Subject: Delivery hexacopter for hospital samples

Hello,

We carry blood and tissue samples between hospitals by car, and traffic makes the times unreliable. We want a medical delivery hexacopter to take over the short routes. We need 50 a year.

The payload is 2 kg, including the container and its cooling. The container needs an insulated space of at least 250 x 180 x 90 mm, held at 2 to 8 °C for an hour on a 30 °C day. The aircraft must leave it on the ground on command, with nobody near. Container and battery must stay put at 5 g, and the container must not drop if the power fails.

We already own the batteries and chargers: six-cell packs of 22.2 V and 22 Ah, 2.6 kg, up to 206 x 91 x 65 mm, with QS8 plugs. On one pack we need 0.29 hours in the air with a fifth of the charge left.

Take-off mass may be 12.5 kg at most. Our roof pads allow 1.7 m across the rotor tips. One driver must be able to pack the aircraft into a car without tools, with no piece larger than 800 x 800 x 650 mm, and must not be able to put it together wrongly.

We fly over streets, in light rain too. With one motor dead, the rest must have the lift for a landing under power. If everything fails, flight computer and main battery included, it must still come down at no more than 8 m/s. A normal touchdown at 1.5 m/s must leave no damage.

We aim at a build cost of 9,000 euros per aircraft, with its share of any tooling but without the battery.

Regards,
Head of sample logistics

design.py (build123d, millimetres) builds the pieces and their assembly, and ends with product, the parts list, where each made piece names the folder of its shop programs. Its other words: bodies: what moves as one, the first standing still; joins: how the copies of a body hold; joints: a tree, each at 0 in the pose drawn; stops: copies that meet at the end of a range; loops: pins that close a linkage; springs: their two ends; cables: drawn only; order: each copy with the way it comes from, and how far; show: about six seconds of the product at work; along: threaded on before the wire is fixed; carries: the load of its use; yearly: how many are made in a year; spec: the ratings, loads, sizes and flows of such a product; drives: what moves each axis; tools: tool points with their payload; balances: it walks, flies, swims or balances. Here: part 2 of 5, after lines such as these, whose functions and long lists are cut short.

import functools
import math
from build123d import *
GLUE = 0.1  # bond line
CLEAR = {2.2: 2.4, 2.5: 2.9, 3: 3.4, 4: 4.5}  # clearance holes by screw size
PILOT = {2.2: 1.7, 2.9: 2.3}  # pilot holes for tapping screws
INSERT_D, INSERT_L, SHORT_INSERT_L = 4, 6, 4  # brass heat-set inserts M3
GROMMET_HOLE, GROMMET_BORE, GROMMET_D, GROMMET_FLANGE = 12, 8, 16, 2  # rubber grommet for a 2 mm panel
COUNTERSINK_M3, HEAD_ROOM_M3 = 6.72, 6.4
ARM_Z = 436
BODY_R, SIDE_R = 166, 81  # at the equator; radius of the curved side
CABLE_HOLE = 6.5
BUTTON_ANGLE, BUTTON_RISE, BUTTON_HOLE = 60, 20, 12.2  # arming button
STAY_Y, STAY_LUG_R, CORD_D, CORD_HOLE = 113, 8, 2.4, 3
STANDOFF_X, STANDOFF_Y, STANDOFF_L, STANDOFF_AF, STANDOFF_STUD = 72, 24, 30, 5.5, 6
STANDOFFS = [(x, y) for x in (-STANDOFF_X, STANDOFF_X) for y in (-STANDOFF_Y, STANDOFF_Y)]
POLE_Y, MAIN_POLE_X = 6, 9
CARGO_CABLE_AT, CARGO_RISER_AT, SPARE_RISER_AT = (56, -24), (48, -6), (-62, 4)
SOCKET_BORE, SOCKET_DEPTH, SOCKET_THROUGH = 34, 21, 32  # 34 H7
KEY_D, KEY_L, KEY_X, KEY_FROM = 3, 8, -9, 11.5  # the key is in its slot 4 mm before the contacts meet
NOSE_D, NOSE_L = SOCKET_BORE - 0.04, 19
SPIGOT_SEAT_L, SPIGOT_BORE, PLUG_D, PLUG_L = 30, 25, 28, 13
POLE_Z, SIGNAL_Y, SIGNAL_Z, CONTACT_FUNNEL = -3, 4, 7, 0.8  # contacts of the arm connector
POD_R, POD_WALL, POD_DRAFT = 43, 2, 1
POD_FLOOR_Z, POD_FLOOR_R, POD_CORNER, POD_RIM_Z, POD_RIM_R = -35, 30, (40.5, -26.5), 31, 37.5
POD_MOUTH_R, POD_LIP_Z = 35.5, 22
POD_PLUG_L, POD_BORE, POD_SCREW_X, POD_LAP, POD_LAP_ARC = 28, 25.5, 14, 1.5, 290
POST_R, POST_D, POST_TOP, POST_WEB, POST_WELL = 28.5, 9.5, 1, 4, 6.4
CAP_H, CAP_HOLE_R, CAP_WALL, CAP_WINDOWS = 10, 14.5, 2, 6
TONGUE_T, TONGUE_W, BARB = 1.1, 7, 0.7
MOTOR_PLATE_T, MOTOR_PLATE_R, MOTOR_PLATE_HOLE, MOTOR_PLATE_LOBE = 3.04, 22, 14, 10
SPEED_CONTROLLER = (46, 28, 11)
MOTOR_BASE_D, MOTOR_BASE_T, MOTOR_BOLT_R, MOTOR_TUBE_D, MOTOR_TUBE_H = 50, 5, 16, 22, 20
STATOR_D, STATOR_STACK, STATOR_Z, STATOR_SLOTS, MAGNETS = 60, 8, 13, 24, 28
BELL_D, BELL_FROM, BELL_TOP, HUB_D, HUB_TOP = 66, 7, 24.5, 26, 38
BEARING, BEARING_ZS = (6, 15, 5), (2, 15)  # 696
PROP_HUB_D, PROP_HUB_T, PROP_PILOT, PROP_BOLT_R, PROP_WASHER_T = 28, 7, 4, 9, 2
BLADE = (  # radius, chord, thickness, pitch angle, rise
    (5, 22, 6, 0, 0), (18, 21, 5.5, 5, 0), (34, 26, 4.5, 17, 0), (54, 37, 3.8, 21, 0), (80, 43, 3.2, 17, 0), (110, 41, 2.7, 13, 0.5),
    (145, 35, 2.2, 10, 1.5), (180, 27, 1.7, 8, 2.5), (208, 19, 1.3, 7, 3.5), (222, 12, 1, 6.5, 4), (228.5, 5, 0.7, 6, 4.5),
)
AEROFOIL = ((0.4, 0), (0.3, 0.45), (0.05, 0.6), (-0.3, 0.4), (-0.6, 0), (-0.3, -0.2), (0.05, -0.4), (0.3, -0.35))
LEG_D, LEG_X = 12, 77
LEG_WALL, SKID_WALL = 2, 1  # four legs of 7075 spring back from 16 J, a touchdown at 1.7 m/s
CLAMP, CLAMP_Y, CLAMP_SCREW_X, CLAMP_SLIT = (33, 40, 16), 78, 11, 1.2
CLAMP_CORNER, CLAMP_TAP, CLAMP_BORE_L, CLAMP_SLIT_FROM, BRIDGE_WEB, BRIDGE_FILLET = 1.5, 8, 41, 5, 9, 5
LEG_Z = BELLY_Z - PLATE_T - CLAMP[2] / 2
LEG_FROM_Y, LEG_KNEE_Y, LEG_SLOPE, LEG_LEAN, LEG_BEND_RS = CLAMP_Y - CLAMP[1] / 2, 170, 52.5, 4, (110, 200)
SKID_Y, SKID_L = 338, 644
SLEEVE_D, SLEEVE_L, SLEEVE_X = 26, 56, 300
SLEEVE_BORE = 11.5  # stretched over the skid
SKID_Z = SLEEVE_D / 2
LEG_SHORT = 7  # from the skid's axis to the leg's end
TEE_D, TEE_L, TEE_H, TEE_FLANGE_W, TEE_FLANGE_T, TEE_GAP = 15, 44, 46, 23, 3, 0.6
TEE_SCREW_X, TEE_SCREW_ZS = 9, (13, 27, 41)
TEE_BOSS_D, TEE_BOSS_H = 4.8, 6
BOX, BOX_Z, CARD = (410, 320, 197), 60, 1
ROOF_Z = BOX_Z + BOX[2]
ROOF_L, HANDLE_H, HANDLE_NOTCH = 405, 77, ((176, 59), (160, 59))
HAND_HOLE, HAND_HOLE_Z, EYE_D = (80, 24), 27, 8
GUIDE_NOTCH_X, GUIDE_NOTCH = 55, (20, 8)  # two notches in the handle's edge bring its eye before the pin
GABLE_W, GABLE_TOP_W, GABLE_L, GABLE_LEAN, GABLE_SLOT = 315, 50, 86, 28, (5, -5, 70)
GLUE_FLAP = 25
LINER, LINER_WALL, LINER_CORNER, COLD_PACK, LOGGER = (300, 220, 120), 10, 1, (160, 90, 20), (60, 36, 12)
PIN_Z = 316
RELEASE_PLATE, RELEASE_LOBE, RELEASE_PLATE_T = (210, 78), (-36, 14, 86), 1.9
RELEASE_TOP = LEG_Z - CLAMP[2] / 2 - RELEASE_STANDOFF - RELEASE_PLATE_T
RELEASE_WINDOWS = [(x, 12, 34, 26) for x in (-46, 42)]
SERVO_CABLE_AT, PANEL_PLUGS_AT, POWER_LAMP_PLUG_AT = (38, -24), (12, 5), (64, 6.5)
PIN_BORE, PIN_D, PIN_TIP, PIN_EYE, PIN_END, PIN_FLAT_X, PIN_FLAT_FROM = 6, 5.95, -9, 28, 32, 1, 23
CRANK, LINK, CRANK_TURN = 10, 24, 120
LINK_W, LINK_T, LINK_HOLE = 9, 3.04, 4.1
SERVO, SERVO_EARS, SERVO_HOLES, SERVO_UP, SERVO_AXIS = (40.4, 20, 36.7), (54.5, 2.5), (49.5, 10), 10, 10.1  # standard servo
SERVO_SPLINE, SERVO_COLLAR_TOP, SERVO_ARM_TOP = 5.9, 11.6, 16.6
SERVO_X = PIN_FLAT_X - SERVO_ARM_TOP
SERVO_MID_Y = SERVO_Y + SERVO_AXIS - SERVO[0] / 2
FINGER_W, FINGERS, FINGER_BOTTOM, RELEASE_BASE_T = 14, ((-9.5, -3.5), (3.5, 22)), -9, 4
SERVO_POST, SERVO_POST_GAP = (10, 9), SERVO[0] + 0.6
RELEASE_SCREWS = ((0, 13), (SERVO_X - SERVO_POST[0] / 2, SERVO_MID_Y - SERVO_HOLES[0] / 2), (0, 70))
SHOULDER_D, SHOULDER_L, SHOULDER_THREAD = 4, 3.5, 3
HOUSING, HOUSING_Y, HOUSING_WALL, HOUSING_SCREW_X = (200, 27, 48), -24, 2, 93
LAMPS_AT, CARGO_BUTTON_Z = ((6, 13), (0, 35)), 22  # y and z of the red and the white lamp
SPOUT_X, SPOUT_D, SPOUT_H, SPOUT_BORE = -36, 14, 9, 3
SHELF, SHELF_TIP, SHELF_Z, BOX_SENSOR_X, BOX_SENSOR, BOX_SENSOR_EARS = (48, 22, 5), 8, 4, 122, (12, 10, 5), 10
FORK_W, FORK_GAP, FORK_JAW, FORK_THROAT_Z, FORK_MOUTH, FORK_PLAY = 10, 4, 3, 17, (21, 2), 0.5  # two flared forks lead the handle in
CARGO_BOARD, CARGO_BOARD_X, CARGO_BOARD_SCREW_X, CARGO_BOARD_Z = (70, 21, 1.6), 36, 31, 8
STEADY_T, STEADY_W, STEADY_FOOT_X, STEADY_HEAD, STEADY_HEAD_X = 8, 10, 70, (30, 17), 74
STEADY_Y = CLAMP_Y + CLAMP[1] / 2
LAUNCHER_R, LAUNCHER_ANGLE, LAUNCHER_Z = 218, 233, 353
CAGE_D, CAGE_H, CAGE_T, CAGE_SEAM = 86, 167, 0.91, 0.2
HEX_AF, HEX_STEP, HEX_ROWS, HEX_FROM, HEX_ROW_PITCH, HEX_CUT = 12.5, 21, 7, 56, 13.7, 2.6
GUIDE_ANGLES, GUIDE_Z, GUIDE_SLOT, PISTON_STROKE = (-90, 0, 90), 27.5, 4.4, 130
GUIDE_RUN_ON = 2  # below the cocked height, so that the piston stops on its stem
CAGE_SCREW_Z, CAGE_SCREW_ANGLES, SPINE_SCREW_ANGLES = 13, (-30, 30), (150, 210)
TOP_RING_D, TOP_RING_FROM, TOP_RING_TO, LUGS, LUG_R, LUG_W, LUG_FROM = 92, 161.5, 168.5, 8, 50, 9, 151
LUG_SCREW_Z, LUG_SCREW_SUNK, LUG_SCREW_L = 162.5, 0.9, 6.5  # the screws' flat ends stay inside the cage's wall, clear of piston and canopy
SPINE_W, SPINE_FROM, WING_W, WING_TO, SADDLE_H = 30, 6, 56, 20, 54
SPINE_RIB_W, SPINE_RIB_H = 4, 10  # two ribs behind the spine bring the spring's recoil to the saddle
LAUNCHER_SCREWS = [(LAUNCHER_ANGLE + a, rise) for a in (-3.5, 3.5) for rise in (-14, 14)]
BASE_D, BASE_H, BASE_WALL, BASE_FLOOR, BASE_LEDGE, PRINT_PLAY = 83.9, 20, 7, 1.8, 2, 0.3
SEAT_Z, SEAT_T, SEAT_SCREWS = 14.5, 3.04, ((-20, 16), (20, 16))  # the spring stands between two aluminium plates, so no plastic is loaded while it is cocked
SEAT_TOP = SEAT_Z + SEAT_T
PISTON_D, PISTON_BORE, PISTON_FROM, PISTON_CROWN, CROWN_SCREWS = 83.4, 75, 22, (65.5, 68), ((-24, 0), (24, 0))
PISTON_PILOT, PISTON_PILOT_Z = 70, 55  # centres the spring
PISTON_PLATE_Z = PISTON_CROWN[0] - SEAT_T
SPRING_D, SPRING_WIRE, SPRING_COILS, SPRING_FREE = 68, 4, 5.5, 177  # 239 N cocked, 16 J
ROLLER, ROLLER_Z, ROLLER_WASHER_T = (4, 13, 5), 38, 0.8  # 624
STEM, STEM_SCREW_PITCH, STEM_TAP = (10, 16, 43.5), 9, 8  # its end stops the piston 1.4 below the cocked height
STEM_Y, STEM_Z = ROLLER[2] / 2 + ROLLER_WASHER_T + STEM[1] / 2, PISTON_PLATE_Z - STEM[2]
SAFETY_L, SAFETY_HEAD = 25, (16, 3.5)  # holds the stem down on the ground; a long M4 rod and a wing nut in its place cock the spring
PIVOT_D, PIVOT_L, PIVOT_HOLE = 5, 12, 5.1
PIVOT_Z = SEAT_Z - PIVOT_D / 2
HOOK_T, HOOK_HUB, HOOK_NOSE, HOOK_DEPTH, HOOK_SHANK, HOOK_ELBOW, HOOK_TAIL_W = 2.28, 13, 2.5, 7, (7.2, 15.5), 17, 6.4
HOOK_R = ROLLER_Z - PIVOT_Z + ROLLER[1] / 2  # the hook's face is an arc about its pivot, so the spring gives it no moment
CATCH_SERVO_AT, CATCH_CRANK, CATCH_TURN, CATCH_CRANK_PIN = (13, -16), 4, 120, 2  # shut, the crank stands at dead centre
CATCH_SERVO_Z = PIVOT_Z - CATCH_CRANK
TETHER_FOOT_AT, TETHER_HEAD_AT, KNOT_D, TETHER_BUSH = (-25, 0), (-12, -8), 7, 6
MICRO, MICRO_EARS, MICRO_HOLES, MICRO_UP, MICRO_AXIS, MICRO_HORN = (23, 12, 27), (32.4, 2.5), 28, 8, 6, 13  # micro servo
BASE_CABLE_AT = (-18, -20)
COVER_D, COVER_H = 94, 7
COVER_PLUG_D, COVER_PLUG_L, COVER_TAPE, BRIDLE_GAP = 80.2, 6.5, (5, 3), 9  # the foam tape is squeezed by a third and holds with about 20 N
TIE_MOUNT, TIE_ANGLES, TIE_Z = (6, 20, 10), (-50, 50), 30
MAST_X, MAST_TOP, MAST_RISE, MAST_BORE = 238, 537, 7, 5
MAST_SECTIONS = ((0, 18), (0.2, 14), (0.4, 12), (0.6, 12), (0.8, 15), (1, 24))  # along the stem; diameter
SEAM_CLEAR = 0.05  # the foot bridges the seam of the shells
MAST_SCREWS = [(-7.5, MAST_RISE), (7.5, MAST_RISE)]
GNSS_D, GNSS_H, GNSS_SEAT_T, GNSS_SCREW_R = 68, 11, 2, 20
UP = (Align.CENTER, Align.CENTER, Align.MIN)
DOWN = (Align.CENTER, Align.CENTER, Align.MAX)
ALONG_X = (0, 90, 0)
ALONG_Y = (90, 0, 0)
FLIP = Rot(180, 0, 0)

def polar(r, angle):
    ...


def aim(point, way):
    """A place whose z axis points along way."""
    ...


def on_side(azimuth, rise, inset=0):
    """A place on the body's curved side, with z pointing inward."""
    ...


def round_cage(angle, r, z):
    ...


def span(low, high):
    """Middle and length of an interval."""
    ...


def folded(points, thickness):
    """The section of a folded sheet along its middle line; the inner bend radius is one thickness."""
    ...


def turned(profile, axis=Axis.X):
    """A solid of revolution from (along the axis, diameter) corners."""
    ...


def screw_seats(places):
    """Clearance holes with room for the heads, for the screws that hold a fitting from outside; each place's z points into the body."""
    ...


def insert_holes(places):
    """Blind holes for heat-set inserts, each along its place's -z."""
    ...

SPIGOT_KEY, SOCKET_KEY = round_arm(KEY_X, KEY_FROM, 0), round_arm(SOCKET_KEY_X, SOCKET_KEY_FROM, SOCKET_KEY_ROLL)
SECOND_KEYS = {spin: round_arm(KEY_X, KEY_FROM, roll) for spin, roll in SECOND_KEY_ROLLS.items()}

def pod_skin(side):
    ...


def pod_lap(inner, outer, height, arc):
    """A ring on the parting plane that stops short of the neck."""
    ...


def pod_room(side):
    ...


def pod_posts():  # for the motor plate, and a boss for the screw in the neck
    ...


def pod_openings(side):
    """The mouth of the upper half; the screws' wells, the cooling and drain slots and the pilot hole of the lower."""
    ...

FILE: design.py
def pod_tongue():
    return pod_lap(POD_R - POD_WALL, POD_R - POD_WALL / 2 - GLUE / 4, POD_LAP, POD_LAP_ARC)


def make_lower_pod():
    with BuildPart() as half:
        add(pod_skin(-1))
        add(pod_room(-1), mode=Mode.SUBTRACT)
        add(pod_posts())
        add(pod_tongue())
        add(pod_openings(-1), mode=Mode.SUBTRACT)
    return half.part


def make_pod_cap():
    outer, drop = POD_MOUTH_R - 0.2, POD_LIP_Z - POD_RIM_Z - 0.1
    inner = outer - TONGUE_T
    with BuildPart() as cap:
        with BuildSketch(Plane.XZ):
            Polygon((POD_RIM_R, 0), (POD_RIM_R, 0.8), (CAP_HOLE_R, CAP_H), (CAP_HOLE_R, CAP_H - CAP_WALL), (inner, 0), align=None)
        revolve(axis=Axis.Z)
        with BuildSketch() as windows:
            with PolarLocations(0, CAP_WINDOWS):
                Polygon(polar(18, -16), polar(35.5, -21), polar(34, 0), polar(35.5, 21), polar(18, 16), align=None)
            fillet(windows.vertices().filter_by(lambda v: abs(math.hypot(v.X, v.Y) - 34) > 0.1), 1.5)
        extrude(amount=CAP_H, mode=Mode.SUBTRACT)
        with BuildPart(mode=Mode.PRIVATE) as tongues:  # three snap tongues catch under the pod's lip
            with BuildSketch(Plane.XZ):
                Polygon((inner, 0), (inner, drop - 3), (outer - 0.2, drop - 3), (POD_MOUTH_R + BARB, drop - 0.6), (POD_MOUTH_R + BARB, drop), (outer, drop), (outer, 0), align=None)
            revolve(axis=Axis.Z)
            with PolarLocations(POD_MOUTH_R, 3, 30):
                Box(6, TONGUE_W, 4 * CAP_H, mode=Mode.INTERSECT)
        add(tongues.part)
    return cap.part


def make_motor_plate():
    with BuildPart() as plate:
        with BuildSketch() as outline:
            Circle(MOTOR_PLATE_R)
            for angle in (45, 135):
                SlotCenterToCenter(2 * POST_R, MOTOR_PLATE_LOBE, rotation=angle)
            fillet(outline.vertices().filter_by(lambda v: abs(math.hypot(v.X, v.Y) - MOTOR_PLATE_R) < 0.01 and abs(v.Y) > 1), 3)
            Circle(MOTOR_PLATE_HOLE / 2, mode=Mode.SUBTRACT)
            with PolarLocations(MOTOR_BOLT_R, 4):
                Circle(CLEAR[4] / 2, mode=Mode.SUBTRACT)
            with PolarLocations(POST_R, 4, 45):
                Circle(3 / 2, mode=Mode.SUBTRACT)
        extrude(amount=MOTOR_PLATE_T)
    return plate.part


def make_motor_base():
    with BuildPart() as base:
        with BuildSketch():
            Circle(MOTOR_BASE_D / 2)
            with PolarLocations(MOTOR_BASE_D / 2, 4, 45):
                Circle(8.5, mode=Mode.SUBTRACT)
            with PolarLocations(MOTOR_BOLT_R, 4):
                Circle(4 / 2, mode=Mode.SUBTRACT)
        extrude(amount=MOTOR_BASE_T)
        Cylinder(MOTOR_TUBE_D / 2, MOTOR_TUBE_H, align=UP)
        Hole(BEARING[1] / 2 - 1)
        Cylinder(BEARING[1] / 2, BEARING_ZS[0] + BEARING[2], align=UP, mode=Mode.SUBTRACT)
        with Locations((0, 0, BEARING_ZS[1])):
            Cylinder(BEARING[1] / 2, BEARING[2], align=UP, mode=Mode.SUBTRACT)
    return base.part


def make_motor_stator():
    with BuildPart() as stator:
        with Locations((0, 0, STATOR_Z)):
            Cylinder(STATOR_D / 2, STATOR_STACK)
            Cylinder(STATOR_D / 2 - 1, STATOR_STACK + 5)  # the coils stand out above and below
            Cylinder(MOTOR_TUBE_D / 2, 2 * STATOR_Z, mode=Mode.SUBTRACT)
            with PolarLocations(STATOR_D / 2 - 5, STATOR_SLOTS, 180 / STATOR_SLOTS):
                Box(13, 1, 2 * STATOR_Z, mode=Mode.SUBTRACT)
    return stator.part


def make_motor_bell():
    bore, shaft = BELL_D - 2, BEARING[0] - 0.04
    with BuildPart() as bell:
        add(turned([
            (0.4, 0), (0.4, shaft), (1.2, shaft), (1.2, 5), (1.95, 5), (1.95, shaft), (MOTOR_TUBE_H + 0.05, shaft), (MOTOR_TUBE_H + 0.05, 8), (BELL_TOP - 2.5, 8),
            (BELL_TOP - 2.5, bore), (BELL_FROM, bore), (BELL_FROM, BELL_D), (BELL_TOP - 1, BELL_D), (BELL_TOP, BELL_D - 2), (BELL_TOP, HUB_D),
            (HUB_TOP, HUB_D), (HUB_TOP, PROP_PILOT - 0.04), (HUB_TOP + 5, PROP_PILOT - 0.04), (HUB_TOP + 5.4, PROP_PILOT - 0.8), (HUB_TOP + 5.4, 0),
        ], Axis.Z))
        with Locations((0, 0, STATOR_Z)):
            with PolarLocations(STATOR_D / 2 + 1.3, MAGNETS):
                Box(2, 5.4, STATOR_STACK)
        with BuildSketch(Plane.XY.offset(BELL_TOP)):  # air windows
            with PolarLocations(22.5, 6):
                RectangleRounded(12, 14, 3)
        extrude(amount=-2.5, mode=Mode.SUBTRACT)
        with Locations((0, 0, HUB_TOP)):
            with PolarLocations(PROP_BOLT_R, 4, 45):
                Hole(3 / 2, 7)
    return bell.part


def make_motor_bearing():
    bore, outside, width = BEARING
    return turned([(0, bore), (0, 8), (0.4, 8), (0.4, 13), (0, 13), (0, outside), (width, outside), (width, 13), (width - 0.4, 13), (width - 0.4, 8), (width, 8), (width, bore)], Axis.Z)


def make_motor_clip():
    with BuildPart() as clip:
        with BuildSketch():
            Circle(4.5)
            Circle(2.5, mode=Mode.SUBTRACT)
            with Locations((4, 0)):
                Rectangle(6, 3.6, mode=Mode.SUBTRACT)
        extrude(amount=0.7)
    return clip.part


@functools.cache
def make_propeller_anticlockwise():
    with BuildPart() as blade:
        for r, chord, thickness, pitch, rise in BLADE:
            with BuildSketch(Plane.YZ.offset(r)):
                with BuildLine():
                    Spline(*[Vector(u * chord, v * thickness).rotate(Axis.Z, pitch) + Vector(0, PROP_HUB_T / 2 - 0.6 + rise) for u, v in AEROFOIL], periodic=True)
                make_face()
        loft()
    with BuildPart() as propeller:
        Cylinder(PROP_HUB_D / 2, PROP_HUB_T, rotation=(0, 0, 90), align=UP)
        with PolarLocations(0, 2):
            add(blade.part)
        Hole(PROP_PILOT / 2)
        with PolarLocations(PROP_BOLT_R, 4, 45):
            Hole(3.2 / 2)
    return propeller.part


def make_propeller_clockwise():
    with BuildPart() as propeller:
        mirror(make_propeller_anticlockwise(), about=Plane.XZ)
    return propeller.part


def make_propeller_washer():
    with BuildPart() as washer:
        Cylinder(HUB_D / 2, PROP_WASHER_T, align=UP)
        chamfer(washer.edges().sort_by(Axis.Z)[-1], 0.5)
        Hole(PROP_PILOT / 2)
        with PolarLocations(PROP_BOLT_R, 4, 45):
            Hole(3.2 / 2)
    return washer.part


CONTACTS = {(4, 7): [(y, POLE_Z) for y in (-POLE_Y, POLE_Y)], (1.5, 5): [(y, SIGNAL_Z) for y in (-SIGNAL_Y, 0, SIGNAL_Y)]}  # by diameter and length
CONNECTOR_BACK = -SOCKET_DEPTH - 12


def keyway(key, way):
    """The groove that a key pin runs into; it is open along x that way."""
    with BuildPart() as groove:
        with BuildSketch(key * Pos(0, 0, -0.2)):
            SlotCenterPoint((way * PLUG_L / 2, 0), (0, 0), KEY_D + 0.04)
        extrude(amount=KEY_L)
    return groove.part


def make_connector_plug():
    with BuildPart() as plug:
        add(turned([(-NOSE_L, 0), (-NOSE_L, PLUG_D - GLUE), (PLUG_L - NOSE_L, PLUG_D - GLUE), (PLUG_L - NOSE_L, 0)]))
        for key in (SPIGOT_KEY, *SECOND_KEYS.values()):  # one plug serves both hands
            add(keyway(key, 1), mode=Mode.SUBTRACT)
        for (d, length), places in CONTACTS.items():
            with Locations(*[(-NOSE_L, y, z) for y, z in places]):
                add(turned([(0, 0), (0, d), (0.4 - length, d), (-length, d - 0.8), (-length, 0)]))
    return plug.part


def make_connector_socket():
    face, body, rim = 1.5 - SOCKET_DEPTH, SOCKET_THROUGH - GLUE, SOCKET_BORE - 0.4
    with BuildPart() as socket:
        add(turned([(CONNECTOR_BACK, 0), (CONNECTOR_BACK, body), (-SOCKET_DEPTH, body), (-SOCKET_DEPTH, rim), (face, rim), (face, 0)]))
        add(keyway(SOCKET_KEY, -1), mode=Mode.SUBTRACT)
        for (d, length), places in CONTACTS.items():
            with Locations(*[aim((face, y, z), (1, 0, 0)) for y, z in places]):
                CounterSinkHole(d / 2 + 0.02, d / 2 + CONTACT_FUNNEL, length + 1, counter_sink_angle=90)
    return socket.part


def make_o_ring(bore, cord):
    with BuildPart() as ring:
        Torus((bore + cord) / 2, cord / 2)
    return ring.part


def make_dowel(d, length):
    return turned([(0, 0), (0, 0.8 * d), (0.1 * d, d), (length - 0.1 * d, d), (length, 0.8 * d), (length, 0)], Axis.Z)


def make_speed_controller():
    with BuildPart() as case:
        add(unit_case(SPEED_CONTROLLER))
        with Locations((0, 0, SPEED_CONTROLLER[2])):  # cooling ribs
            with GridLocations(0, 4, 1, 6):
                Box(18, 2, 4, mode=Mode.SUBTRACT)
    return case.part


# ---------------------------------------------------------------- landing gear


def leg_corners():
    """Corners of the leg's centre line in y and z, from the middle of its clamp."""
    slope, lean = 1 / math.tan(math.radians(LEG_SLOPE)), math.tan(math.radians(LEG_LEAN))
    height = LEG_Z - SKID_Z
    drop = (SKID_Y - LEG_KNEE_Y - height * lean) / (slope - lean)
    down, out = polar(LEG_SHORT, LEG_LEAN)
    return [(CLAMP_Y - y, -z) for y, z in ((LEG_FROM_Y, 0), (LEG_KNEE_Y, 0), (LEG_KNEE_Y + drop * slope, drop), (SKID_Y - out, height - down))]


def make_leg():
    with BuildPart() as leg:
        with BuildLine(Plane.YZ) as path:
            FilletPolyline(*leg_corners(), radius=list(LEG_BEND_RS))
        with BuildSketch(Plane.XZ.offset(-CLAMP[1] / 2)):
            Circle(LEG_D / 2)
            Circle(LEG_D / 2 - LEG_WALL, mode=Mode.SUBTRACT)
        sweep(path=path.line)
    return leg.part


BRIDGE_WEB_X = STANDOFF_X - LEG_X
LEG_DRILL = LEG_D - 0.3  # before reaming
BRIDGE_SCREWS = [(x, y) for y in (-CLAMP_Y, CLAMP_Y) for x in (-CLAMP_SCREW_X, CLAMP_SCREW_X)]
BRIDGE_ENDS = [aim((0, way * STEADY_Y, 0), (0, way, 0)) for way in (-1, 1)]
BRIDGE_STEADY_TAPS = [Pos(-CLAMP_SCREW_X, 0, 0) * end for end in BRIDGE_ENDS]
BRIDGE_STUD_TAPS = [(BRIDGE_WEB_X, y) for y in (-STANDOFF_Y, STANDOFF_Y)]


def bridge_outline():
    with BuildSketch() as outline:
        with GridLocations(0, 2 * CLAMP_Y, 1, 2):
            RectangleRounded(*CLAMP[:2], CLAMP_CORNER)
        with Locations((BRIDGE_WEB_X, 0)):
            Rectangle(BRIDGE_WEB, 2 * CLAMP_Y)
        fillet(outline.vertices().filter_by(lambda v: abs(v.X - BRIDGE_WEB_X) < BRIDGE_WEB / 2 + GLUE), BRIDGE_FILLET)
    return outline.sketch


def make_leg_bridge():
    """Two slit clamps on one bar, which closes the legs' bending moment and carries the cargo holder."""
    with BuildPart() as bridge:
        with BuildSketch():
            add(bridge_outline())
            with Locations(*BRIDGE_SCREWS):
                Circle(CLEAR[4] / 2, mode=Mode.SUBTRACT)
            with Locations(*BRIDGE_STUD_TAPS):
                Circle(3 / 2, mode=Mode.SUBTRACT)
        extrude(amount=CLAMP[2] / 2, both=True)
        with Locations(*BRIDGE_ENDS):
            add(turned([(0, 0), (0, LEG_D), (-CLAMP_BORE_L, LEG_D), (-CLAMP_BORE_L, LEG_DRILL), (-CLAMP_BORE_L - 0.3 * LEG_DRILL, 0)], Axis.Z), mode=Mode.SUBTRACT)
        with Locations((CLAMP_SLIT_FROM, 0)):
            Box(CLAMP[0], 2 * STEADY_Y, CLAMP_SLIT, align=(Align.MIN, Align.CENTER, Align.CENTER), mode=Mode.SUBTRACT)
        with Locations(*BRIDGE_STEADY_TAPS):
            Hole(3 / 2, CLAMP_TAP)
    return bridge.part


def make_skid():
    with BuildPart() as skid:
        with BuildSketch(Plane.YZ):
            Circle(LEG_D / 2)
            Circle(LEG_D / 2 - SKID_WALL, mode=Mode.SUBTRACT)
        extrude(amount=SKID_L / 2, both=True)
    return skid.part


def make_tee_half():
    """Two halves, face to face, are bonded round the skid and clamp a leg; each takes three screws from the other."""
    with BuildPart() as tee:
        Cylinder(TEE_D / 2, TEE_L, rotation=ALONG_X)
        Cylinder(TEE_D / 2 + 0.05, TEE_H, align=UP)
        with BuildSketch(Plane.XZ):
            with Locations((0, TEE_H / 2)):
                RectangleRounded(TEE_FLANGE_W, TEE_H, 2.5)
        extrude(amount=TEE_GAP / 2 + TEE_FLANGE_T)
        with BuildSketch(Plane.XZ):
            with Locations(*[(-TEE_SCREW_X, z) for z in TEE_SCREW_ZS]):
                Circle(TEE_BOSS_D / 2)
        extrude(amount=TEE_GAP / 2 + TEE_BOSS_H)
        split(bisect_by=Plane.XZ.offset(TEE_GAP / 2), keep=Keep.TOP)
        Cylinder(LEG_D / 2 + GLUE / 2, TEE_L, rotation=ALONG_X, mode=Mode.SUBTRACT)
        with Locations((0, 0, LEG_SHORT)):
            Cylinder(LEG_D / 2, TEE_H, align=UP, mode=Mode.SUBTRACT)
        for x, d in ((TEE_SCREW_X, CLEAR[2.2]), (-TEE_SCREW_X, PILOT[2.2])):
            with Locations(*[(x, 0, z) for z in TEE_SCREW_ZS]):
                Cylinder(d / 2, TEE_D, rotation=ALONG_Y, mode=Mode.SUBTRACT)
    return tee.part


def make_foam_sleeve():
    with BuildPart() as sleeve:
        Cylinder(SLEEVE_D / 2, SLEEVE_L, rotation=ALONG_X)
        fillet(sleeve.edges().filter_by(GeomType.CIRCLE), 2.5)
        Cylinder(SLEEVE_BORE / 2, SLEEVE_L, rotation=ALONG_X, mode=Mode.SUBTRACT)
    return sleeve.part


# ---------------------------------------------------------------- cargo holder and box

HOUSING_SCREWS = [(x, HOUSING_Y) for x in (-HOUSING_SCREW_X, HOUSING_SCREW_X)]
SERVO_SCREWS = [(SERVO_MID_Y + y * SERVO_HOLES[0] / 2, z * SERVO_HOLES[1] / 2) for y in (-1, 1) for z in (-1, 1)]
SERVO_POST_YS = [SERVO_MID_Y + way * (SERVO_POST_GAP + SERVO_POST[1]) / 2 for way in (-1, 1)]
RELEASE_BASE_X = (SERVO_X - SERVO_POST[0], FINGER_W / 2)
RELEASE_BASE_Y = (FINGERS[0][0], SERVO_POST_YS[1] + SERVO_POST[1] / 2)
RELEASE_H = RELEASE_TOP - PIN_Z
RELEASE_TAP = 7
STEADY_SCREW_X = LEG_X - CLAMP_SCREW_X


def make_release_plate():
    left, right, far = RELEASE_LOBE
    with BuildPart() as plate:
        with BuildSketch() as outline:
            Rectangle(*RELEASE_PLATE)
            with Locations((left, 0)):
                Rectangle(right - left, far, align=Align.MIN)
            fillet(outline.vertices(), 6)
            for x, y, length, width in RELEASE_WINDOWS:
                with Locations((x, y)):
                    RectangleRounded(length, width, 5, mode=Mode.SUBTRACT)
            with Locations(*STANDOFFS, *RELEASE_SCREWS, *HOUSING_SCREWS):
                Circle(CLEAR[3] / 2, mode=Mode.SUBTRACT)
            with Locations(CARGO_CABLE_AT, SERVO_CABLE_AT):
                Circle(GROMMET_HOLE / 2, mode=Mode.SUBTRACT)
        extrude(amount=RELEASE_PLATE_T)
    return plate.part


def make_release_body():
    (x, length), (y, width) = span(*RELEASE_BASE_X), span(*RELEASE_BASE_Y)
    with BuildPart() as body:
        with Locations((x, y, RELEASE_H)):
            Box(length, width, RELEASE_BASE_T, align=DOWN)
        with BuildSketch(Plane.XY.offset(FINGER_BOTTOM)):
            for finger in FINGERS:
                middle, thickness = span(*finger)
                with Locations((0, middle)):
                    Rectangle(FINGER_W, thickness)
            with Locations(*[(SERVO_X - SERVO_POST[0] / 2, post) for post in SERVO_POST_YS]):
                Rectangle(*SERVO_POST)
        extrude(amount=RELEASE_H - FINGER_BOTTOM)
        Cylinder(PIN_BORE / 2, 2 * FINGERS[1][1], rotation=ALONG_Y, mode=Mode.SUBTRACT)
        with Locations(*[aim((SERVO_X, *at), (1, 0, 0)) for at in SERVO_SCREWS]):
            Hole(3 / 2, SERVO_POST[0])
        with Locations(*[(*at, RELEASE_H) for at in RELEASE_SCREWS]):
            Hole(3 / 2, RELEASE_TAP)
    return body.part


def make_release_pin():
    with BuildPart() as pin:
        with BuildSketch():
            Polygon((0, PIN_TIP), (PIN_D / 2 - 1, PIN_TIP), (PIN_D / 2, PIN_TIP + 2), (PIN_D / 2, PIN_END - 0.3), (PIN_D / 2 - 0.3, PIN_END), (0, PIN_END), align=None)
        revolve(axis=Axis.Y)
        with Locations((PIN_FLAT_X, PIN_FLAT_FROM)):
            Box(PIN_D, PIN_END, 2 * PIN_D, align=(Align.MIN, Align.MIN, Align.CENTER), mode=Mode.SUBTRACT)
        with Locations((0, PIN_EYE)):
            Cylinder(3 / 2, 2 * PIN_D, rotation=ALONG_X, mode=Mode.SUBTRACT)
    return pin.part


def make_release_link():
    with BuildPart() as link:
        with BuildSketch():
            SlotCenterToCenter(LINK, LINK_W)
            with GridLocations(LINK, 0, 2, 1):
                Circle(LINK_HOLE / 2, mode=Mode.SUBTRACT)
        extrude(amount=LINK_T)
    return link.part


def servo_case(size, ears, holes, up, axis, spline):
    """The ears' underside lies on z = 0 and the output is the z axis."""
    mid = axis - size[0] / 2
    with BuildPart() as case:
        with Locations((mid, 0, up)):
            Box(*size, align=DOWN)
        fillet(case.edges().filter_by(Axis.Z), 1)
        with BuildSketch():
            with Locations((mid, 0)):
                RectangleRounded(ears[0], size[1], 1.5)
                for x, y, d in holes:
                    with Locations((x, y)):
                        Circle(d / 2, mode=Mode.SUBTRACT)
        extrude(amount=ears[1])
        with Locations((0, 0, up)):
            Cylinder(spline, SERVO_COLLAR_TOP - SERVO_UP, align=UP)
        with Locations((0, 0, up + SERVO_COLLAR_TOP - SERVO_UP)):
            Hole(spline / 2 + 0.05, 4)
    return case.part


def make_cargo_servo():
    holes = [(x * SERVO_HOLES[0] / 2, y * SERVO_HOLES[1] / 2, 3.4) for x in (-1, 1) for y in (-1, 1)]
    return servo_case(SERVO, SERVO_EARS, holes, SERVO_UP, SERVO_AXIS, SERVO_SPLINE)


def make_cargo_crank():
    """The servo's splined output with its aluminium arm."""
    with BuildPart() as crank:
        with Locations((0, 0, SERVO_ARM_TOP)):
            Cylinder(SERVO_SPLINE / 2, SERVO_ARM_TOP - SERVO_COLLAR_TOP + 3.9, align=DOWN)
            Cylinder(5, SERVO_ARM_TOP - SERVO_COLLAR_TOP - 0.5, align=DOWN)
        with BuildSketch(Plane.XY.offset(SERVO_ARM_TOP)):
            SlotCenterPoint((-CRANK / 2, 0), (-CRANK, 0), 8)
            with Locations((-CRANK, 0)):
                Circle(3 / 2, mode=Mode.SUBTRACT)
        extrude(amount=-3.5)
    return crank.part


def handle_fork():
    """Two flared jaws and a wedge between them, in the housing's coordinates; the box's handle is pushed up into it."""
    wall, middle, top = HOUSING[1] / 2 - HOUSING_WALL / 2, -HOUSING_Y, HOUSING[2]
    edge, (mouth, mouth_z), jaw = ROOF_Z + HANDLE_H + FORK_PLAY - (RELEASE_TOP - top), FORK_MOUTH, middle + FORK_GAP / 2
    with BuildPart() as fork:
        with BuildSketch(Plane.YZ):
            Polygon((wall, mouth_z), (middle - mouth / 2, mouth_z), (middle - FORK_GAP / 2, FORK_THROAT_Z), (middle - FORK_GAP / 2, top), (wall, top), align=None)
            Polygon(
                (middle + mouth / 2, mouth_z), (middle + mouth / 2 + FORK_JAW, mouth_z), (jaw + FORK_JAW, FORK_THROAT_Z), (jaw + FORK_JAW, top), (jaw, top), (jaw, FORK_THROAT_Z),
                align=None,
            )
        extrude(amount=FORK_W / 2, both=True)
        with BuildSketch(Plane.XZ.offset(-wall)):
            half = GUIDE_NOTCH[0] / 2
            Polygon((0, edge - GUIDE_NOTCH[1]), (half, edge), (half, top), (-half, top), (-half, edge), align=None)
        extrude(amount=wall - jaw - FORK_JAW)
    return fork.part


BOX_SENSOR_SCREWS = [(BOX_SENSOR_X + x, 0) for x in (-BOX_SENSOR_EARS, BOX_SENSOR_EARS)]


def make_release_housing():
    length, width, height = HOUSING
    with BuildPart() as housing:
        with BuildSketch():
            RectangleRounded(length, width, 2.5)
        extrude(amount=height)
        with BuildSketch(Plane.XY.offset(HOUSING_WALL)):
            RectangleRounded(length - 2 * HOUSING_WALL, width - 2 * HOUSING_WALL, 1)
        extrude(amount=height, mode=Mode.SUBTRACT)
        with Locations(*[(math.copysign(length / 2 - 6.5, x), 0, height) for x, _ in HOUSING_SCREWS]):  # screw lugs
            Box(11, 10, 10, align=DOWN)
        add(insert_holes([Pos(x, 0, height) for x, _ in HOUSING_SCREWS]), mode=Mode.SUBTRACT)
        with Locations(*[(CARGO_BOARD_X + way * CARGO_BOARD_SCREW_X, 0, CARGO_BOARD_Z) for way in (-1, 1)]):
            Cylinder(3, CARGO_BOARD_Z - 1, align=DOWN)
            Hole(PILOT[2.2] / 2, CARGO_BOARD_Z - HOUSING_WALL)
        with Locations((-GUIDE_NOTCH_X, 0), (GUIDE_NOTCH_X, 0)):
            add(handle_fork())
        with Locations((SPOUT_X, 0)):  # drain
            add(turned([(0, 0), (0, SPOUT_D), (2 - SPOUT_H, SPOUT_D), (-SPOUT_H, SPOUT_D - 4), (-SPOUT_H, 0)], Axis.Z))
            Cylinder(SPOUT_BORE / 2, 2 * SPOUT_H, mode=Mode.SUBTRACT)
        with BuildSketch(Plane.XY.offset(SHELF_Z)) as shelf:  # for the sensor that sees the box's handle
            half = [(length / 2, -SHELF[1] / 2), (BOX_SENSOR_X, -SHELF[1] / 2), (length / 2 + SHELF[0], -SHELF_TIP / 2)]
            Polygon(*half, *[(x, -y) for x, y in half[::-1]], align=None)
            fillet(shelf.vertices().group_by(Axis.X)[-1], 3)
            with Locations(*BOX_SENSOR_SCREWS):
                Circle(PILOT[2.2] / 2, mode=Mode.SUBTRACT)
        extrude(amount=SHELF[2])
        with Locations(*[aim((-length / 2, y, z), (-1, 0, 0)) for y, z in LAMPS_AT]):
            Hole(3.1 / 2, HOUSING_WALL)
        with Locations(aim((length / 2, 0, CARGO_BUTTON_Z), (1, 0, 0))):
            Hole(BUTTON_HOLE / 2, HOUSING_WALL)
    return housing.part


def make_box_sensor():
    with BuildPart() as sensor:
        add(unit_case(BOX_SENSOR, 1))
        with BuildSketch():
            SlotCenterToCenter(2 * BOX_SENSOR_EARS, 7)
            with GridLocations(2 * BOX_SENSOR_EARS, 0, 2, 1):
                Circle(CLEAR[2.2] / 2, mode=Mode.SUBTRACT)
        extrude(amount=2)
    return sensor.part


def make_cargo_board():
    with BuildPart() as board:
        with BuildSketch():
            Rectangle(*CARGO_BOARD[:2])
            with GridLocations(2 * CARGO_BOARD_SCREW_X, 0, 2, 1):
                Circle(CLEAR[2.2] / 2, mode=Mode.SUBTRACT)
        extrude(amount=CARGO_BOARD[2])
    return board.part


def make_box_steady():
    """Crossed struts that hang on the leg bridges and bear on the roof of the box."""
    top = LEG_Z - ROOF_Z
    with BuildPart() as steady:
        with BuildSketch() as outline:
            for way in (-1, 1):
                foot, head = Vector(-way * STEADY_FOOT_X, 0), Vector(way * STEADY_HEAD_X, top - LEG_D / 2)
                past = foot + (foot - head).normalized() * STEADY_W * 2
                SlotCenterPoint((past + head) / 2, head, STEADY_W)
                with Locations((way * STEADY_HEAD_X, top - 3.5)):
                    RectangleRounded(*STEADY_HEAD, 2)
                with Locations((way * LEG_X, top + LEG_D / 2)):
                    SlotCenterToCenter(LEG_D, LEG_D + 0.3, rotation=90, mode=Mode.SUBTRACT)
                with Locations((way * STEADY_SCREW_X, top)):
                    Circle(CLEAR[3] / 2, mode=Mode.SUBTRACT)
            split(bisect_by=Plane.XZ, keep=Keep.BOTTOM)
            fillet(outline.vertices().filter_by(lambda v: abs(v.X) < 15 and 10 < v.Y < top - 20), 2)
        extrude(amount=STEADY_T)
    return steady.part


PLY_GAP = 0.1
HANDLE_OUTLINE = [(ROOF_L / 2, 0), (ROOF_L / 2, HANDLE_H), *HANDLE_NOTCH, (HANDLE_NOTCH[1][0] - 4, HANDLE_H)]
EYE_Z = PIN_Z + PIN_D / 2 - EYE_D / 2 - ROOF_Z
NOTCH_OUTLINE = [(0, HANDLE_H - GUIDE_NOTCH[1]), (GUIDE_NOTCH[0] / 2, HANDLE_H), (-GUIDE_NOTCH[0] / 2, HANDLE_H)]


def make_box():
    """One blank: four walls with a glue flap, two roof flaps that rise into the handle, and two slotted gables."""
    x, y, top, mid = BOX[0] / 2 - CARD / 2, BOX[1] / 2 - CARD / 2, BOX[2], CARD / 2
    eaves, flap = top - 3 * CARD, x - CARD - GLUE
    rise, lean = polar(GABLE_L, GABLE_LEAN)
    with BuildPart() as roof:
        with BuildSketch(Plane.YZ):
            add(folded([(y, eaves), (y, top - mid), (mid + PLY_GAP / 2, top - mid), (mid + PLY_GAP / 2, top + HANDLE_H)], CARD))
        extrude(amount=ROOF_L / 2, both=True)
        with BuildSketch(Plane.XZ):
            with Locations((0, top)):
                for way in (-1, 1):
                    Polygon(*[(way * u, v) for u, v in HANDLE_OUTLINE[1:]][::-way], align=None)
                with Locations((-GUIDE_NOTCH_X, 0), (GUIDE_NOTCH_X, 0)):
                    Polygon(*NOTCH_OUTLINE, align=None)
                with Locations((0, HAND_HOLE_Z)):
                    RectangleRounded(*HAND_HOLE, 8)
                with Locations((0, EYE_Z)):
                    Circle(EYE_D / 2)
        extrude(amount=2 * CARD, both=True, mode=Mode.SUBTRACT)
    with BuildPart() as gable:
        with BuildSketch(Plane.XZ):
            add(folded([(x, eaves), (x, top + mid), (x - lean, top + mid + rise)], CARD))
        extrude(amount=GABLE_W / 2, both=True)
        with BuildSketch(Plane((x, 0, top + mid), x_dir=(0, 1, 0), z_dir=(rise, 0, lean))):
            for way in (-1, 1):
                Polygon(*[(way * GABLE_W / 2, 2), (way * GABLE_W / 2, GABLE_L), (way * GABLE_TOP_W / 2, GABLE_L)][::way], align=None)
            with Locations((0, GABLE_SLOT[2] / 2)):
                Rectangle(GABLE_SLOT[0], GABLE_SLOT[2])
        extrude(amount=CARD, both=True, mode=Mode.SUBTRACT)
    with BuildPart() as box:
        with BuildSketch():
            add(folded([(flap, GLUE_FLAP - y), (flap, -y), (-x, -y), (-x, y), (x, y), (x, CARD - y)], CARD))
        extrude(amount=eaves)
        with PolarLocations(0, 2):
            add(roof.part)
            add(gable.part)
        with Locations(*[(way * x, 0, top + mid + GABLE_SLOT[1]) for way in (-1, 1)]):
            Box(3 * CARD, GABLE_SLOT[0], 1 - GABLE_SLOT[1], align=UP, mode=Mode.SUBTRACT)
    return box.part

BOX_FLOOR = (BOX[0] - 2 * (CARD + GLUE), BOX[1] - 2 * (CARD + GLUE))
BOX_FLOOR_CUT_BACK = GLUE_FLAP + 3


def make_box_floor():
    x, y, mid = BOX_FLOOR[0] / 2 - CARD / 2, BOX_FLOOR[1] / 2 - CARD / 2, CARD / 2
    with BuildPart() as floor:
        with BuildSketch(Plane.YZ):
            add(folded([(-y, GLUE_FLAP), (-y, mid), (y, mid), (y, GLUE_FLAP)], CARD))
        extrude(amount=x - 3 * CARD, both=True)
        with BuildSketch(Plane.XZ):
            add(folded([(-x, GLUE_FLAP), (-x, mid), (x, mid), (x, GLUE_FLAP)], CARD))
        extrude(amount=y - BOX_FLOOR_CUT_BACK, both=True)
    return floor.part


LINER_INSIDE = (LINER[0] - 2 * LINER_WALL, LINER[1] - 2 * LINER_WALL)


def foam_panel(length, width):
    with BuildPart() as panel:
        with BuildSketch():
            RectangleRounded(length, width, LINER_CORNER)
        extrude(amount=LINER_WALL)
    return panel.part


def make_liner_panel():  # floor and lid of the insulation
    return foam_panel(*LINER[:2])


def make_liner_side():
    return foam_panel(LINER[0], LINER[2])


def make_liner_end():
    return foam_panel(LINER_INSIDE[1], LINER[2])


# ---------------------------------------------------------------- parachute launcher

LAUNCHER_TO_BODY = Pos(-LAUNCHER_R, 0, ARM_Z - LAUNCHER_Z) * Rot(0, 0, -LAUNCHER_ANGLE)
MICRO_MID_X, MICRO_EAR_Y = CATCH_SERVO_AT[0] + MICRO_AXIS - MICRO[0] / 2, CATCH_SERVO_AT[1] + MICRO_EARS[1]
MICRO_SCREWS = [aim((MICRO_MID_X + way * MICRO_HOLES / 2, CATCH_SERVO_AT[1], CATCH_SERVO_Z), (0, -1, 0)) for way in (-1, 1)]
HOOK_SLOT = (CATCH_SERVO_AT[0], math.hypot(CATCH_SERVO_AT[0], CATCH_CRANK) + CATCH_CRANK)  # how near to the pivot the crank pin comes, and how far
HOOK_ROOM = (-HOOK_HUB / 2 - 1, HOOK_SLOT[1] + HOOK_TAIL_W / 2 + 1)
STEM_SCREWS = [(0, STEM_Y + way * STEM_SCREW_PITCH / 2) for way in (-1, 1)]
LUG_ANGLES = [(k + 0.5) * 360 / LUGS - 180 for k in range(LUGS)]
LUG_SCREWS = [round_cage(a, LUG_R - LUG_SCREW_SUNK, LUG_SCREW_Z) for a in LUG_ANGLES[1:-1]]
GUIDES = [round_cage(a, PISTON_D / 2, GUIDE_Z) for a in GUIDE_ANGLES]


def cage_openings():
    """Each opening of the cage as (angle, height, sketch); a hexagon beside a slot's band is cut back."""
    with BuildSketch() as hexagon:
        RegularPolygon(HEX_AF / 2, 6, major_radius=False, rotation=30)
    beside = {}
    for way in (-1, 1):
        with BuildSketch() as cut_back:
            add(hexagon.sketch)
            with Locations((way * (HEX_CUT + HEX_AF / 2), 0)):
                Rectangle(HEX_AF, 2 * HEX_AF, mode=Mode.SUBTRACT)
        beside[way * 1.5] = cut_back.sketch
    with BuildSketch() as slot:
        SlotCenterToCenter(PISTON_STROKE + GUIDE_RUN_ON - (GUIDE_SLOT - SHOULDER_D), GUIDE_SLOT, rotation=90)
    with BuildSketch() as hole:
        Circle(CLEAR[3] / 2)
    with BuildSketch() as tip:  # for the lug screws' tips
        Circle(PILOT[2.2] / 2)
    openings = [(a, GUIDE_Z + (PISTON_STROKE - GUIDE_RUN_ON) / 2, slot.sketch) for a in GUIDE_ANGLES]
    openings += [(a, LUG_SCREW_Z, tip.sketch) for a in LUG_ANGLES[1:-1]]
    openings += [(a, CAGE_SCREW_Z, hole.sketch) for a in CAGE_SCREW_ANGLES + SPINE_SCREW_ANGLES]
    for quarter in (-135, -45, 45, 135):
        for row in range(HEX_ROWS):
            for step in (-1, 0, 1) if row % 2 else (-1.5, -0.5, 0.5, 1.5):
                openings.append((quarter + step * HEX_STEP, HEX_FROM + row * HEX_ROW_PITCH, beside.get(step, hexagon.sketch)))
    return openings


def make_cage():
    with BuildPart() as cage:
        with BuildSketch():
            Circle(CAGE_D / 2)
            Circle(CAGE_D / 2 - CAGE_T, mode=Mode.SUBTRACT)
            with Locations((-CAGE_D / 2, 0)):  # the seam lies behind the spine
                Rectangle(4 * CAGE_T, CAGE_SEAM, mode=Mode.SUBTRACT)
        extrude(amount=CAGE_H)
        faces = [Plane((*polar(CAGE_D / 2, a), z), x_dir=(*polar(1, a + 90), 0), z_dir=(*polar(1, a), 0)) * shape.face() for a, z, shape in cage_openings()]
        extrude(faces, amount=3 * CAGE_T, both=True, mode=Mode.SUBTRACT)
    return cage.part


def make_launcher_frame():
    """Top ring, spine and the saddle that sits on the body's side."""
    bore, outside = CAGE_D / 2 + 0.15, TOP_RING_D / 2
    with BuildPart() as frame:
        with BuildSketch(Plane.XY.offset(SPINE_FROM)):
            Circle(outside)
            with Locations((-outside, 0)):
                Rectangle(outside, SPINE_W, mode=Mode.INTERSECT)
        extrude(amount=TOP_RING_FROM - SPINE_FROM)
        with BuildSketch(Plane.XY.offset(SPINE_FROM)):
            Circle(outside)
            with Locations((-outside, 0)):
                Rectangle(outside, WING_W, mode=Mode.INTERSECT)
        extrude(amount=WING_TO - SPINE_FROM)
        with Locations((-outside - 4, 0, ARM_Z - LAUNCHER_Z)):
            Box(20, SPINE_W, SADDLE_H)
        with BuildSketch(*[Plane.XZ.offset(way * (SPINE_W - SPINE_RIB_W) / 2) for way in (-1, 1)]):
            crest = [(-outside - SPINE_RIB_H, ARM_Z - LAUNCHER_Z + way * SADDLE_H / 2) for way in (1, -1)]
            Polygon((-bore, SPINE_FROM), (-bore, TOP_RING_FROM), (-outside, TOP_RING_FROM), *crest, (-outside, SPINE_FROM), align=None)
        extrude(amount=SPINE_RIB_W / 2, both=True)
        with Locations(LAUNCHER_TO_BODY):
            Torus(BODY_R - SIDE_R, SIDE_R, mode=Mode.SUBTRACT)
        with Locations((0, 0, TOP_RING_FROM)):
            Cylinder(outside, TOP_RING_TO - TOP_RING_FROM, align=UP)
        with BuildPart(mode=Mode.PRIVATE) as lug:
            with BuildSketch(Plane.XZ):
                Polygon((bore - 1, LUG_FROM), (outside - 1, LUG_FROM), (LUG_R, LUG_FROM + 6), (LUG_R, TOP_RING_TO), (bore - 1, TOP_RING_TO), align=None)
            extrude(amount=LUG_W / 2, both=True)
        with PolarLocations(0, LUGS, LUG_ANGLES[0]):
            add(lug.part)
        with Locations(*[place * Pos(0, 0, LUG_SCREW_SUNK) for place in LUG_SCREWS]):
            CounterBoreHole(PILOT[2.2] / 2, PAN_HEADS[2.2][0] / 2 + 0.3, LUG_SCREW_SUNK, LUG_R - bore + 1)
        Cylinder(bore, CAGE_H, align=UP, mode=Mode.SUBTRACT)
        Hole(CAGE_D / 2 - CAGE_T)
        with Locations(*[round_cage(a, outside, CAGE_SCREW_Z) for a in SPINE_SCREW_ANGLES]):
            Hole(CLEAR[3] / 2, 5)
        with Locations((-outside, 0, TOP_RING_TO)):  # the bridle's way out
            Box(12, BRIDLE_GAP, 3, mode=Mode.SUBTRACT)
        add(screw_seats([LAUNCHER_TO_BODY * on_side(*at) for at in LAUNCHER_SCREWS]), mode=Mode.SUBTRACT)
    return frame.part


def make_launcher_base():
    """A cup under the spring seat; it cradles the hook's pivot, and the servo slides in through a window in its wall."""
    bore, case_y = BASE_D - 2 * BASE_WALL, CATCH_SERVO_AT[1] + MICRO_UP
    with BuildPart() as base:
        add(turned([
            (0, 0), (0, BASE_D), (BASE_H - 1, BASE_D), (BASE_H, BASE_D - 1.2), (BASE_H, bore), (SEAT_Z, bore), (SEAT_Z, bore - 2 * BASE_LEDGE),
            (BASE_FLOOR, bore - 2 * BASE_LEDGE), (BASE_FLOOR, 0),
        ], Axis.Z))
        with BuildSketch():
            with Locations((MICRO_MID_X, span(MICRO_EAR_Y, PIVOT_L / 2 + 2)[0])):
                Rectangle(MICRO_EARS[0] + 3, PIVOT_L / 2 + 2 - MICRO_EAR_Y)
            with Locations((0, STEM_Y), TETHER_FOOT_AT):
                Circle(KNOT_D / 2 + 2)
            with Locations(TETHER_FOOT_AT):  # a web takes the tether's pull from its boss to the wall
                Rectangle(bore / 2 + TETHER_FOOT_AT[0], KNOT_D + 4, align=(Align.MAX, Align.CENTER))
            with Locations(*SEAT_SCREWS):
                Circle(3.5)
        extrude(amount=SEAT_Z)
        with Locations(TETHER_FOOT_AT):  # a bush that leads the tether through the spring seat
            Cylinder(TETHER_BUSH / 2, SEAT_TOP + 1, align=UP)
        with BuildSketch(Plane.XY.offset(BASE_FLOOR)):  # room for the servo's ears and case, its horn, and the hook
            for x, width, y in (
                (MICRO_MID_X, MICRO_EARS[0], MICRO_EAR_Y), (MICRO_MID_X, MICRO[0], case_y + PRINT_PLAY), (CATCH_SERVO_AT[0], 2 * CATCH_CRANK + 4, 0),
            ):
                with Locations((x, y)):
                    Rectangle(width + 2 * PRINT_PLAY, BASE_D, align=(Align.CENTER, Align.MAX))
            with Locations((span(*HOOK_ROOM)[0], 0)):
                Rectangle(span(*HOOK_ROOM)[1], HOOK_T + 2 * PRINT_PLAY)
        extrude(amount=SEAT_Z - BASE_FLOOR, mode=Mode.SUBTRACT)
        with BuildSketch(Plane.XZ):
            SlotCenterPoint((0, SEAT_Z), (0, PIVOT_Z), PIVOT_HOLE)
        extrude(amount=(PIVOT_L + PRINT_PLAY) / 2, both=True, mode=Mode.SUBTRACT)
        with Locations(*[place * Pos(0, 0, -MICRO_EARS[1]) for place in MICRO_SCREWS]):
            Hole(PILOT[2.2] / 2, 8)
        with Locations(*[(*at, SEAT_Z) for at in SEAT_SCREWS]):
            Hole(PILOT[2.9] / 2, 8)
        with Locations((0, STEM_Y)):
            Hole(CLEAR[4] / 2)
        with Locations(BASE_CABLE_AT):
            Hole(CABLE_HOLE / 2)
        with Locations(Pos(*TETHER_FOOT_AT) * FLIP):
            CounterBoreHole(CORD_HOLE / 2, KNOT_D / 2, KNOT_D)
        with Locations(*[round_cage(a, BASE_D / 2, CAGE_SCREW_Z) for a in CAGE_SCREW_ANGLES + SPINE_SCREW_ANGLES]):
            Hole(PILOT[2.9] / 2, BASE_WALL + 1)
    return base.part


def make_spring_seat():  # the hook pulls its pivot up against this plate
    with BuildPart() as seat:
        with BuildSketch():
            Circle(BASE_D / 2 - BASE_WALL - PRINT_PLAY)
            with Locations((span(*HOOK_ROOM)[0], 0)):
                RectangleRounded(span(*HOOK_ROOM)[1], HOOK_T + 3 * PRINT_PLAY, 0.8, mode=Mode.SUBTRACT)
            for d, places in ((CLEAR[3], SEAT_SCREWS), (CLEAR[4], [(0, STEM_Y)]), (TETHER_BUSH + 2 * PRINT_PLAY, [TETHER_FOOT_AT])):
                with Locations(*places):
                    Circle(d / 2, mode=Mode.SUBTRACT)
        extrude(amount=SEAT_T)
    return seat.part


PISTON_INSIDE = [(PISTON_FROM, PISTON_BORE), (PISTON_PILOT_Z - 3, PISTON_BORE), (PISTON_PILOT_Z, PISTON_PILOT), (PISTON_CROWN[0], PISTON_PILOT)]


def make_piston():
    low, high = PISTON_CROWN
    with BuildPart() as piston:
        add(turned([(low, 0), *PISTON_INSIDE[::-1], (PISTON_FROM, PISTON_D - 2), (PISTON_FROM + 1, PISTON_D), (high - 1, PISTON_D), (high, PISTON_D - 2), (high, 0)], Axis.Z))
        with Locations(*[(*at, high) for at in CROWN_SCREWS]):
            CounterSinkHole(CLEAR[3] / 2, COUNTERSINK_M3 / 2, counter_sink_angle=90)
        with Locations(*STEM_SCREWS):
            Hole(HEAD_ROOM_M3 / 2)
        with Locations(TETHER_HEAD_AT):
            Hole(CORD_HOLE / 2)
        with Locations(*GUIDES):
            Hole(INSERT_D / 2, 6)
    return piston.part


def make_piston_plate():
    with BuildPart() as plate:
        with BuildSketch():
            Circle(PISTON_PILOT / 2 - PRINT_PLAY)
            for d, places in ((CLEAR[3], STEM_SCREWS), (3, CROWN_SCREWS), (KNOT_D, [TETHER_HEAD_AT])):  # the tether touches only the crown
                with Locations(*places):
                    Circle(d / 2, mode=Mode.SUBTRACT)
        extrude(amount=SEAT_T)
    return plate.part


STEM_TAPS = [  # size and place: two for the piston plate, one for the roller, one for the safety screw
    *[(3, Pos(x, y - STEM_Y, STEM[2])) for x, y in STEM_SCREWS], (4, aim((0, -STEM[1] / 2, ROLLER_Z - STEM_Z), (0, -1, 0))), (4, FLIP),
]


def make_piston_stem():
    with BuildPart() as stem:
        Box(*STEM, align=UP)
        for size, place in STEM_TAPS:
            with Locations(place):
                Hole(size / 2, STEM_TAP)
    return stem.part


def make_catch_hook():
    """It reaches over the piston's roller. Only its pivot rubs: dry, the servo needs 0.08 N m to swing it off."""
    inner, outer = HOOK_SHANK
    with BuildPart() as hook:
        with BuildSketch() as outline:
            Circle(HOOK_R + HOOK_DEPTH)
            Polygon(
                (-HOOK_NOSE, 0), (HOOK_NOSE, 0), (outer, HOOK_ELBOW), (outer, 2 * HOOK_R), (-HOOK_NOSE, 2 * HOOK_R), align=None, mode=Mode.INTERSECT,
            )
            with BuildSketch(mode=Mode.PRIVATE) as throat:
                Circle(HOOK_R)
                Polygon((-2 * HOOK_NOSE, HOOK_NOSE), (inner, HOOK_ELBOW), (inner, HOOK_R), (-2 * HOOK_NOSE, HOOK_R), align=None, mode=Mode.INTERSECT)
            add(throat.sketch, mode=Mode.SUBTRACT)
            fillet(outline.vertices().filter_by(lambda v: v.X > inner - 1 and v.Y > HOOK_HUB), 2)
            fillet(outline.vertices().filter_by(lambda v: v.X < 0 and v.Y > HOOK_HUB), 0.5)
            Circle(HOOK_HUB / 2)
            SlotCenterPoint((HOOK_SLOT[1] / 2, 0), (0, 0), HOOK_TAIL_W)
            Circle(PIVOT_HOLE / 2, mode=Mode.SUBTRACT)
            with Locations((span(*HOOK_SLOT)[0], 0)):
                SlotCenterToCenter(span(*HOOK_SLOT)[1] + 0.6, CATCH_CRANK_PIN + 0.2, mode=Mode.SUBTRACT)
        extrude(amount=HOOK_T)
    return hook.part


def make_roller_inner():
    bore, _, width = ROLLER
    return turned([(0, bore), (0, 6.9), (width, 6.9), (width, bore)], Axis.Z)


def make_roller_outer():
    _, outside, width = ROLLER
    return turned([(0.3, 7), (0.3, 11), (0, 11), (0, outside), (width, outside), (width, 11), (width - 0.3, 11), (width - 0.3, 7)], Axis.Z)


def make_safety_screw():
    across, high = SAFETY_HEAD
    return turned([*shank(4, SAFETY_L), (0, 4), (0, across - 1), (0.5, across), (high - 0.5, across), (high, across - 1), (high, 0)], Axis.Z)


def make_catch_servo():
    return servo_case(MICRO, MICRO_EARS, [(way * MICRO_HOLES / 2, 0, CLEAR[2.2]) for way in (-1, 1)], MICRO_UP, MICRO_AXIS, 4)


def make_catch_crank():
    """The micro servo's output with its round horn and pin."""
    with BuildPart() as crank:
        with Locations((0, 0, MICRO_HORN)):
            Cylinder(2, MICRO_HORN - MICRO_UP + 2.3, align=DOWN)
            Cylinder(CATCH_CRANK + 2, 2, align=DOWN)
            with Locations((0, -CATCH_CRANK)):
                Cylinder(CATCH_CRANK_PIN / 2, HOOK_T / 2 - CATCH_SERVO_AT[1] - MICRO_HORN, align=UP)
    return crank.part


def make_spring():
    with BuildPart() as spring:
        Cylinder(SPRING_D / 2, PISTON_PLATE_Z - SEAT_TOP, align=UP)
        Hole(SPRING_D / 2 - SPRING_WIRE)
    return spring.part


def make_canopy():
    with BuildPart() as pack:
        Cylinder(PISTON_D / 2 - 0.5, TOP_RING_TO - COVER_PLUG_L - PISTON_CROWN[1], align=UP)
        fillet(pack.edges().filter_by(GeomType.CIRCLE), 4)
    return pack.part


def make_launcher_cover():
    with BuildPart() as cover:
        Cylinder(COVER_D / 2, COVER_H, align=UP)
        fillet(cover.edges().sort_by(Axis.Z)[-1], COVER_H - 2)
        Cylinder(COVER_PLUG_D / 2, COVER_PLUG_L, align=DOWN)
        with BuildSketch(Plane.XY.offset(-COVER_PLUG_L)):  # hollow between four ribs
            Circle(COVER_PLUG_D / 2 - 1.5)
            for angle in (45, 135):
                Rectangle(COVER_PLUG_D, 1.5, rotation=angle, mode=Mode.SUBTRACT)
        extrude(amount=COVER_PLUG_L + COVER_H - 2, mode=Mode.SUBTRACT)
        with Locations((-COVER_D / 2, 0, 2.5)):  # the bridle's way out
            Box(COVER_D / 4, BRIDLE_GAP, 2 * COVER_PLUG_L, align=DOWN, mode=Mode.SUBTRACT)
    return cover.part


def make_cover_tape():
    with BuildPart() as tape:
        with BuildSketch():
            Circle(COVER_PLUG_D / 2 + COVER_TAPE[1])
            Circle(COVER_PLUG_D / 2, mode=Mode.SUBTRACT)
            with Locations((-COVER_PLUG_D / 2, 0)):
                Rectangle(4 * COVER_TAPE[1], BRIDLE_GAP, mode=Mode.SUBTRACT)
        extrude(amount=COVER_TAPE[0])
    return tape.part


def make_tie_mount():
    with BuildPart() as mount:
        with Locations((CAGE_D / 2 + TIE_MOUNT[0] / 2 - 1.5, 0)):
            Box(*TIE_MOUNT)
        fillet(mount.edges().group_by(Axis.X)[-1], 1)
        Cylinder(CAGE_D / 2 + GLUE, CAGE_H, rotation=(0, 0, 180), mode=Mode.SUBTRACT)
        with Locations((CAGE_D / 2 + 2, 0)):
            Box(1.6, 5, CAGE_H, mode=Mode.SUBTRACT)
    return mount.part


# ---------------------------------------------------------------- mast, antenna, sensors, electrics

MAST_SEAT_Z = MAST_TOP - ARM_Z
GNSS_SCREWS = [(MAST_X, y) for y in (-GNSS_SCREW_R, GNSS_SCREW_R)]


def mast_path():
    foot = on_side(0, MAST_RISE, 1)
    with BuildLine() as path:
        Spline(foot.position, (MAST_X, 0, MAST_SEAT_Z), tangents=(-foot.z_axis.direction, (0, 0, 1)), tangent_scalars=(1.25, 1.25))
    return path.line.edge()


def make_mast():
    path = mast_path()
    stations = [Plane(path @ s, x_dir=(0, 1, 0), z_dir=path % s) for s, _ in MAST_SECTIONS]
    with BuildPart() as mast:
        for station, (_, d) in zip(stations, MAST_SECTIONS):
            with BuildSketch(station):
                Circle(d / 2)
        loft()
        with BuildSketch(Plane(on_side(0, MAST_RISE, 3).position, x_dir=(0, 1, 0), z_dir=path % 0)):  # foot
            SlotOverall(56, 20)
        extrude(amount=11.5)
        with Locations((MAST_X, 0, MAST_SEAT_Z)):
            Cylinder(GNSS_D / 2, GNSS_SEAT_T, align=UP)
        Torus(BODY_R - SIDE_R, SIDE_R + SEAM_CLEAR, rotation=(0, 0, 180), mode=Mode.SUBTRACT)
        with BuildSketch(stations[0]):
            Circle(MAST_BORE / 2)
        sweep(path=path, mode=Mode.SUBTRACT)
        with Locations((MAST_X, 0, MAST_SEAT_Z)):
            Cylinder(MAST_BORE / 2 + 1, 4 * GNSS_SEAT_T, mode=Mode.SUBTRACT)
        with Locations(*[(*at, MAST_SEAT_Z) for at in GNSS_SCREWS]):
            Hole(CLEAR[3] / 2, 2 * GNSS_SEAT_T)
        add(screw_seats([on_side(*at) for at in MAST_SCREWS]), mode=Mode.SUBTRACT)
    return mast.part


def make_gnss_receiver():
    with BuildPart() as puck:
        Cylinder(GNSS_D / 2, GNSS_H, align=UP)
        fillet(puck.edges().sort_by(Axis.Z)[-1], 1.5)
        with Locations((0, -GNSS_SCREW_R), (0, GNSS_SCREW_R)):
            Hole(3 / 2, 6)
    return puck.part
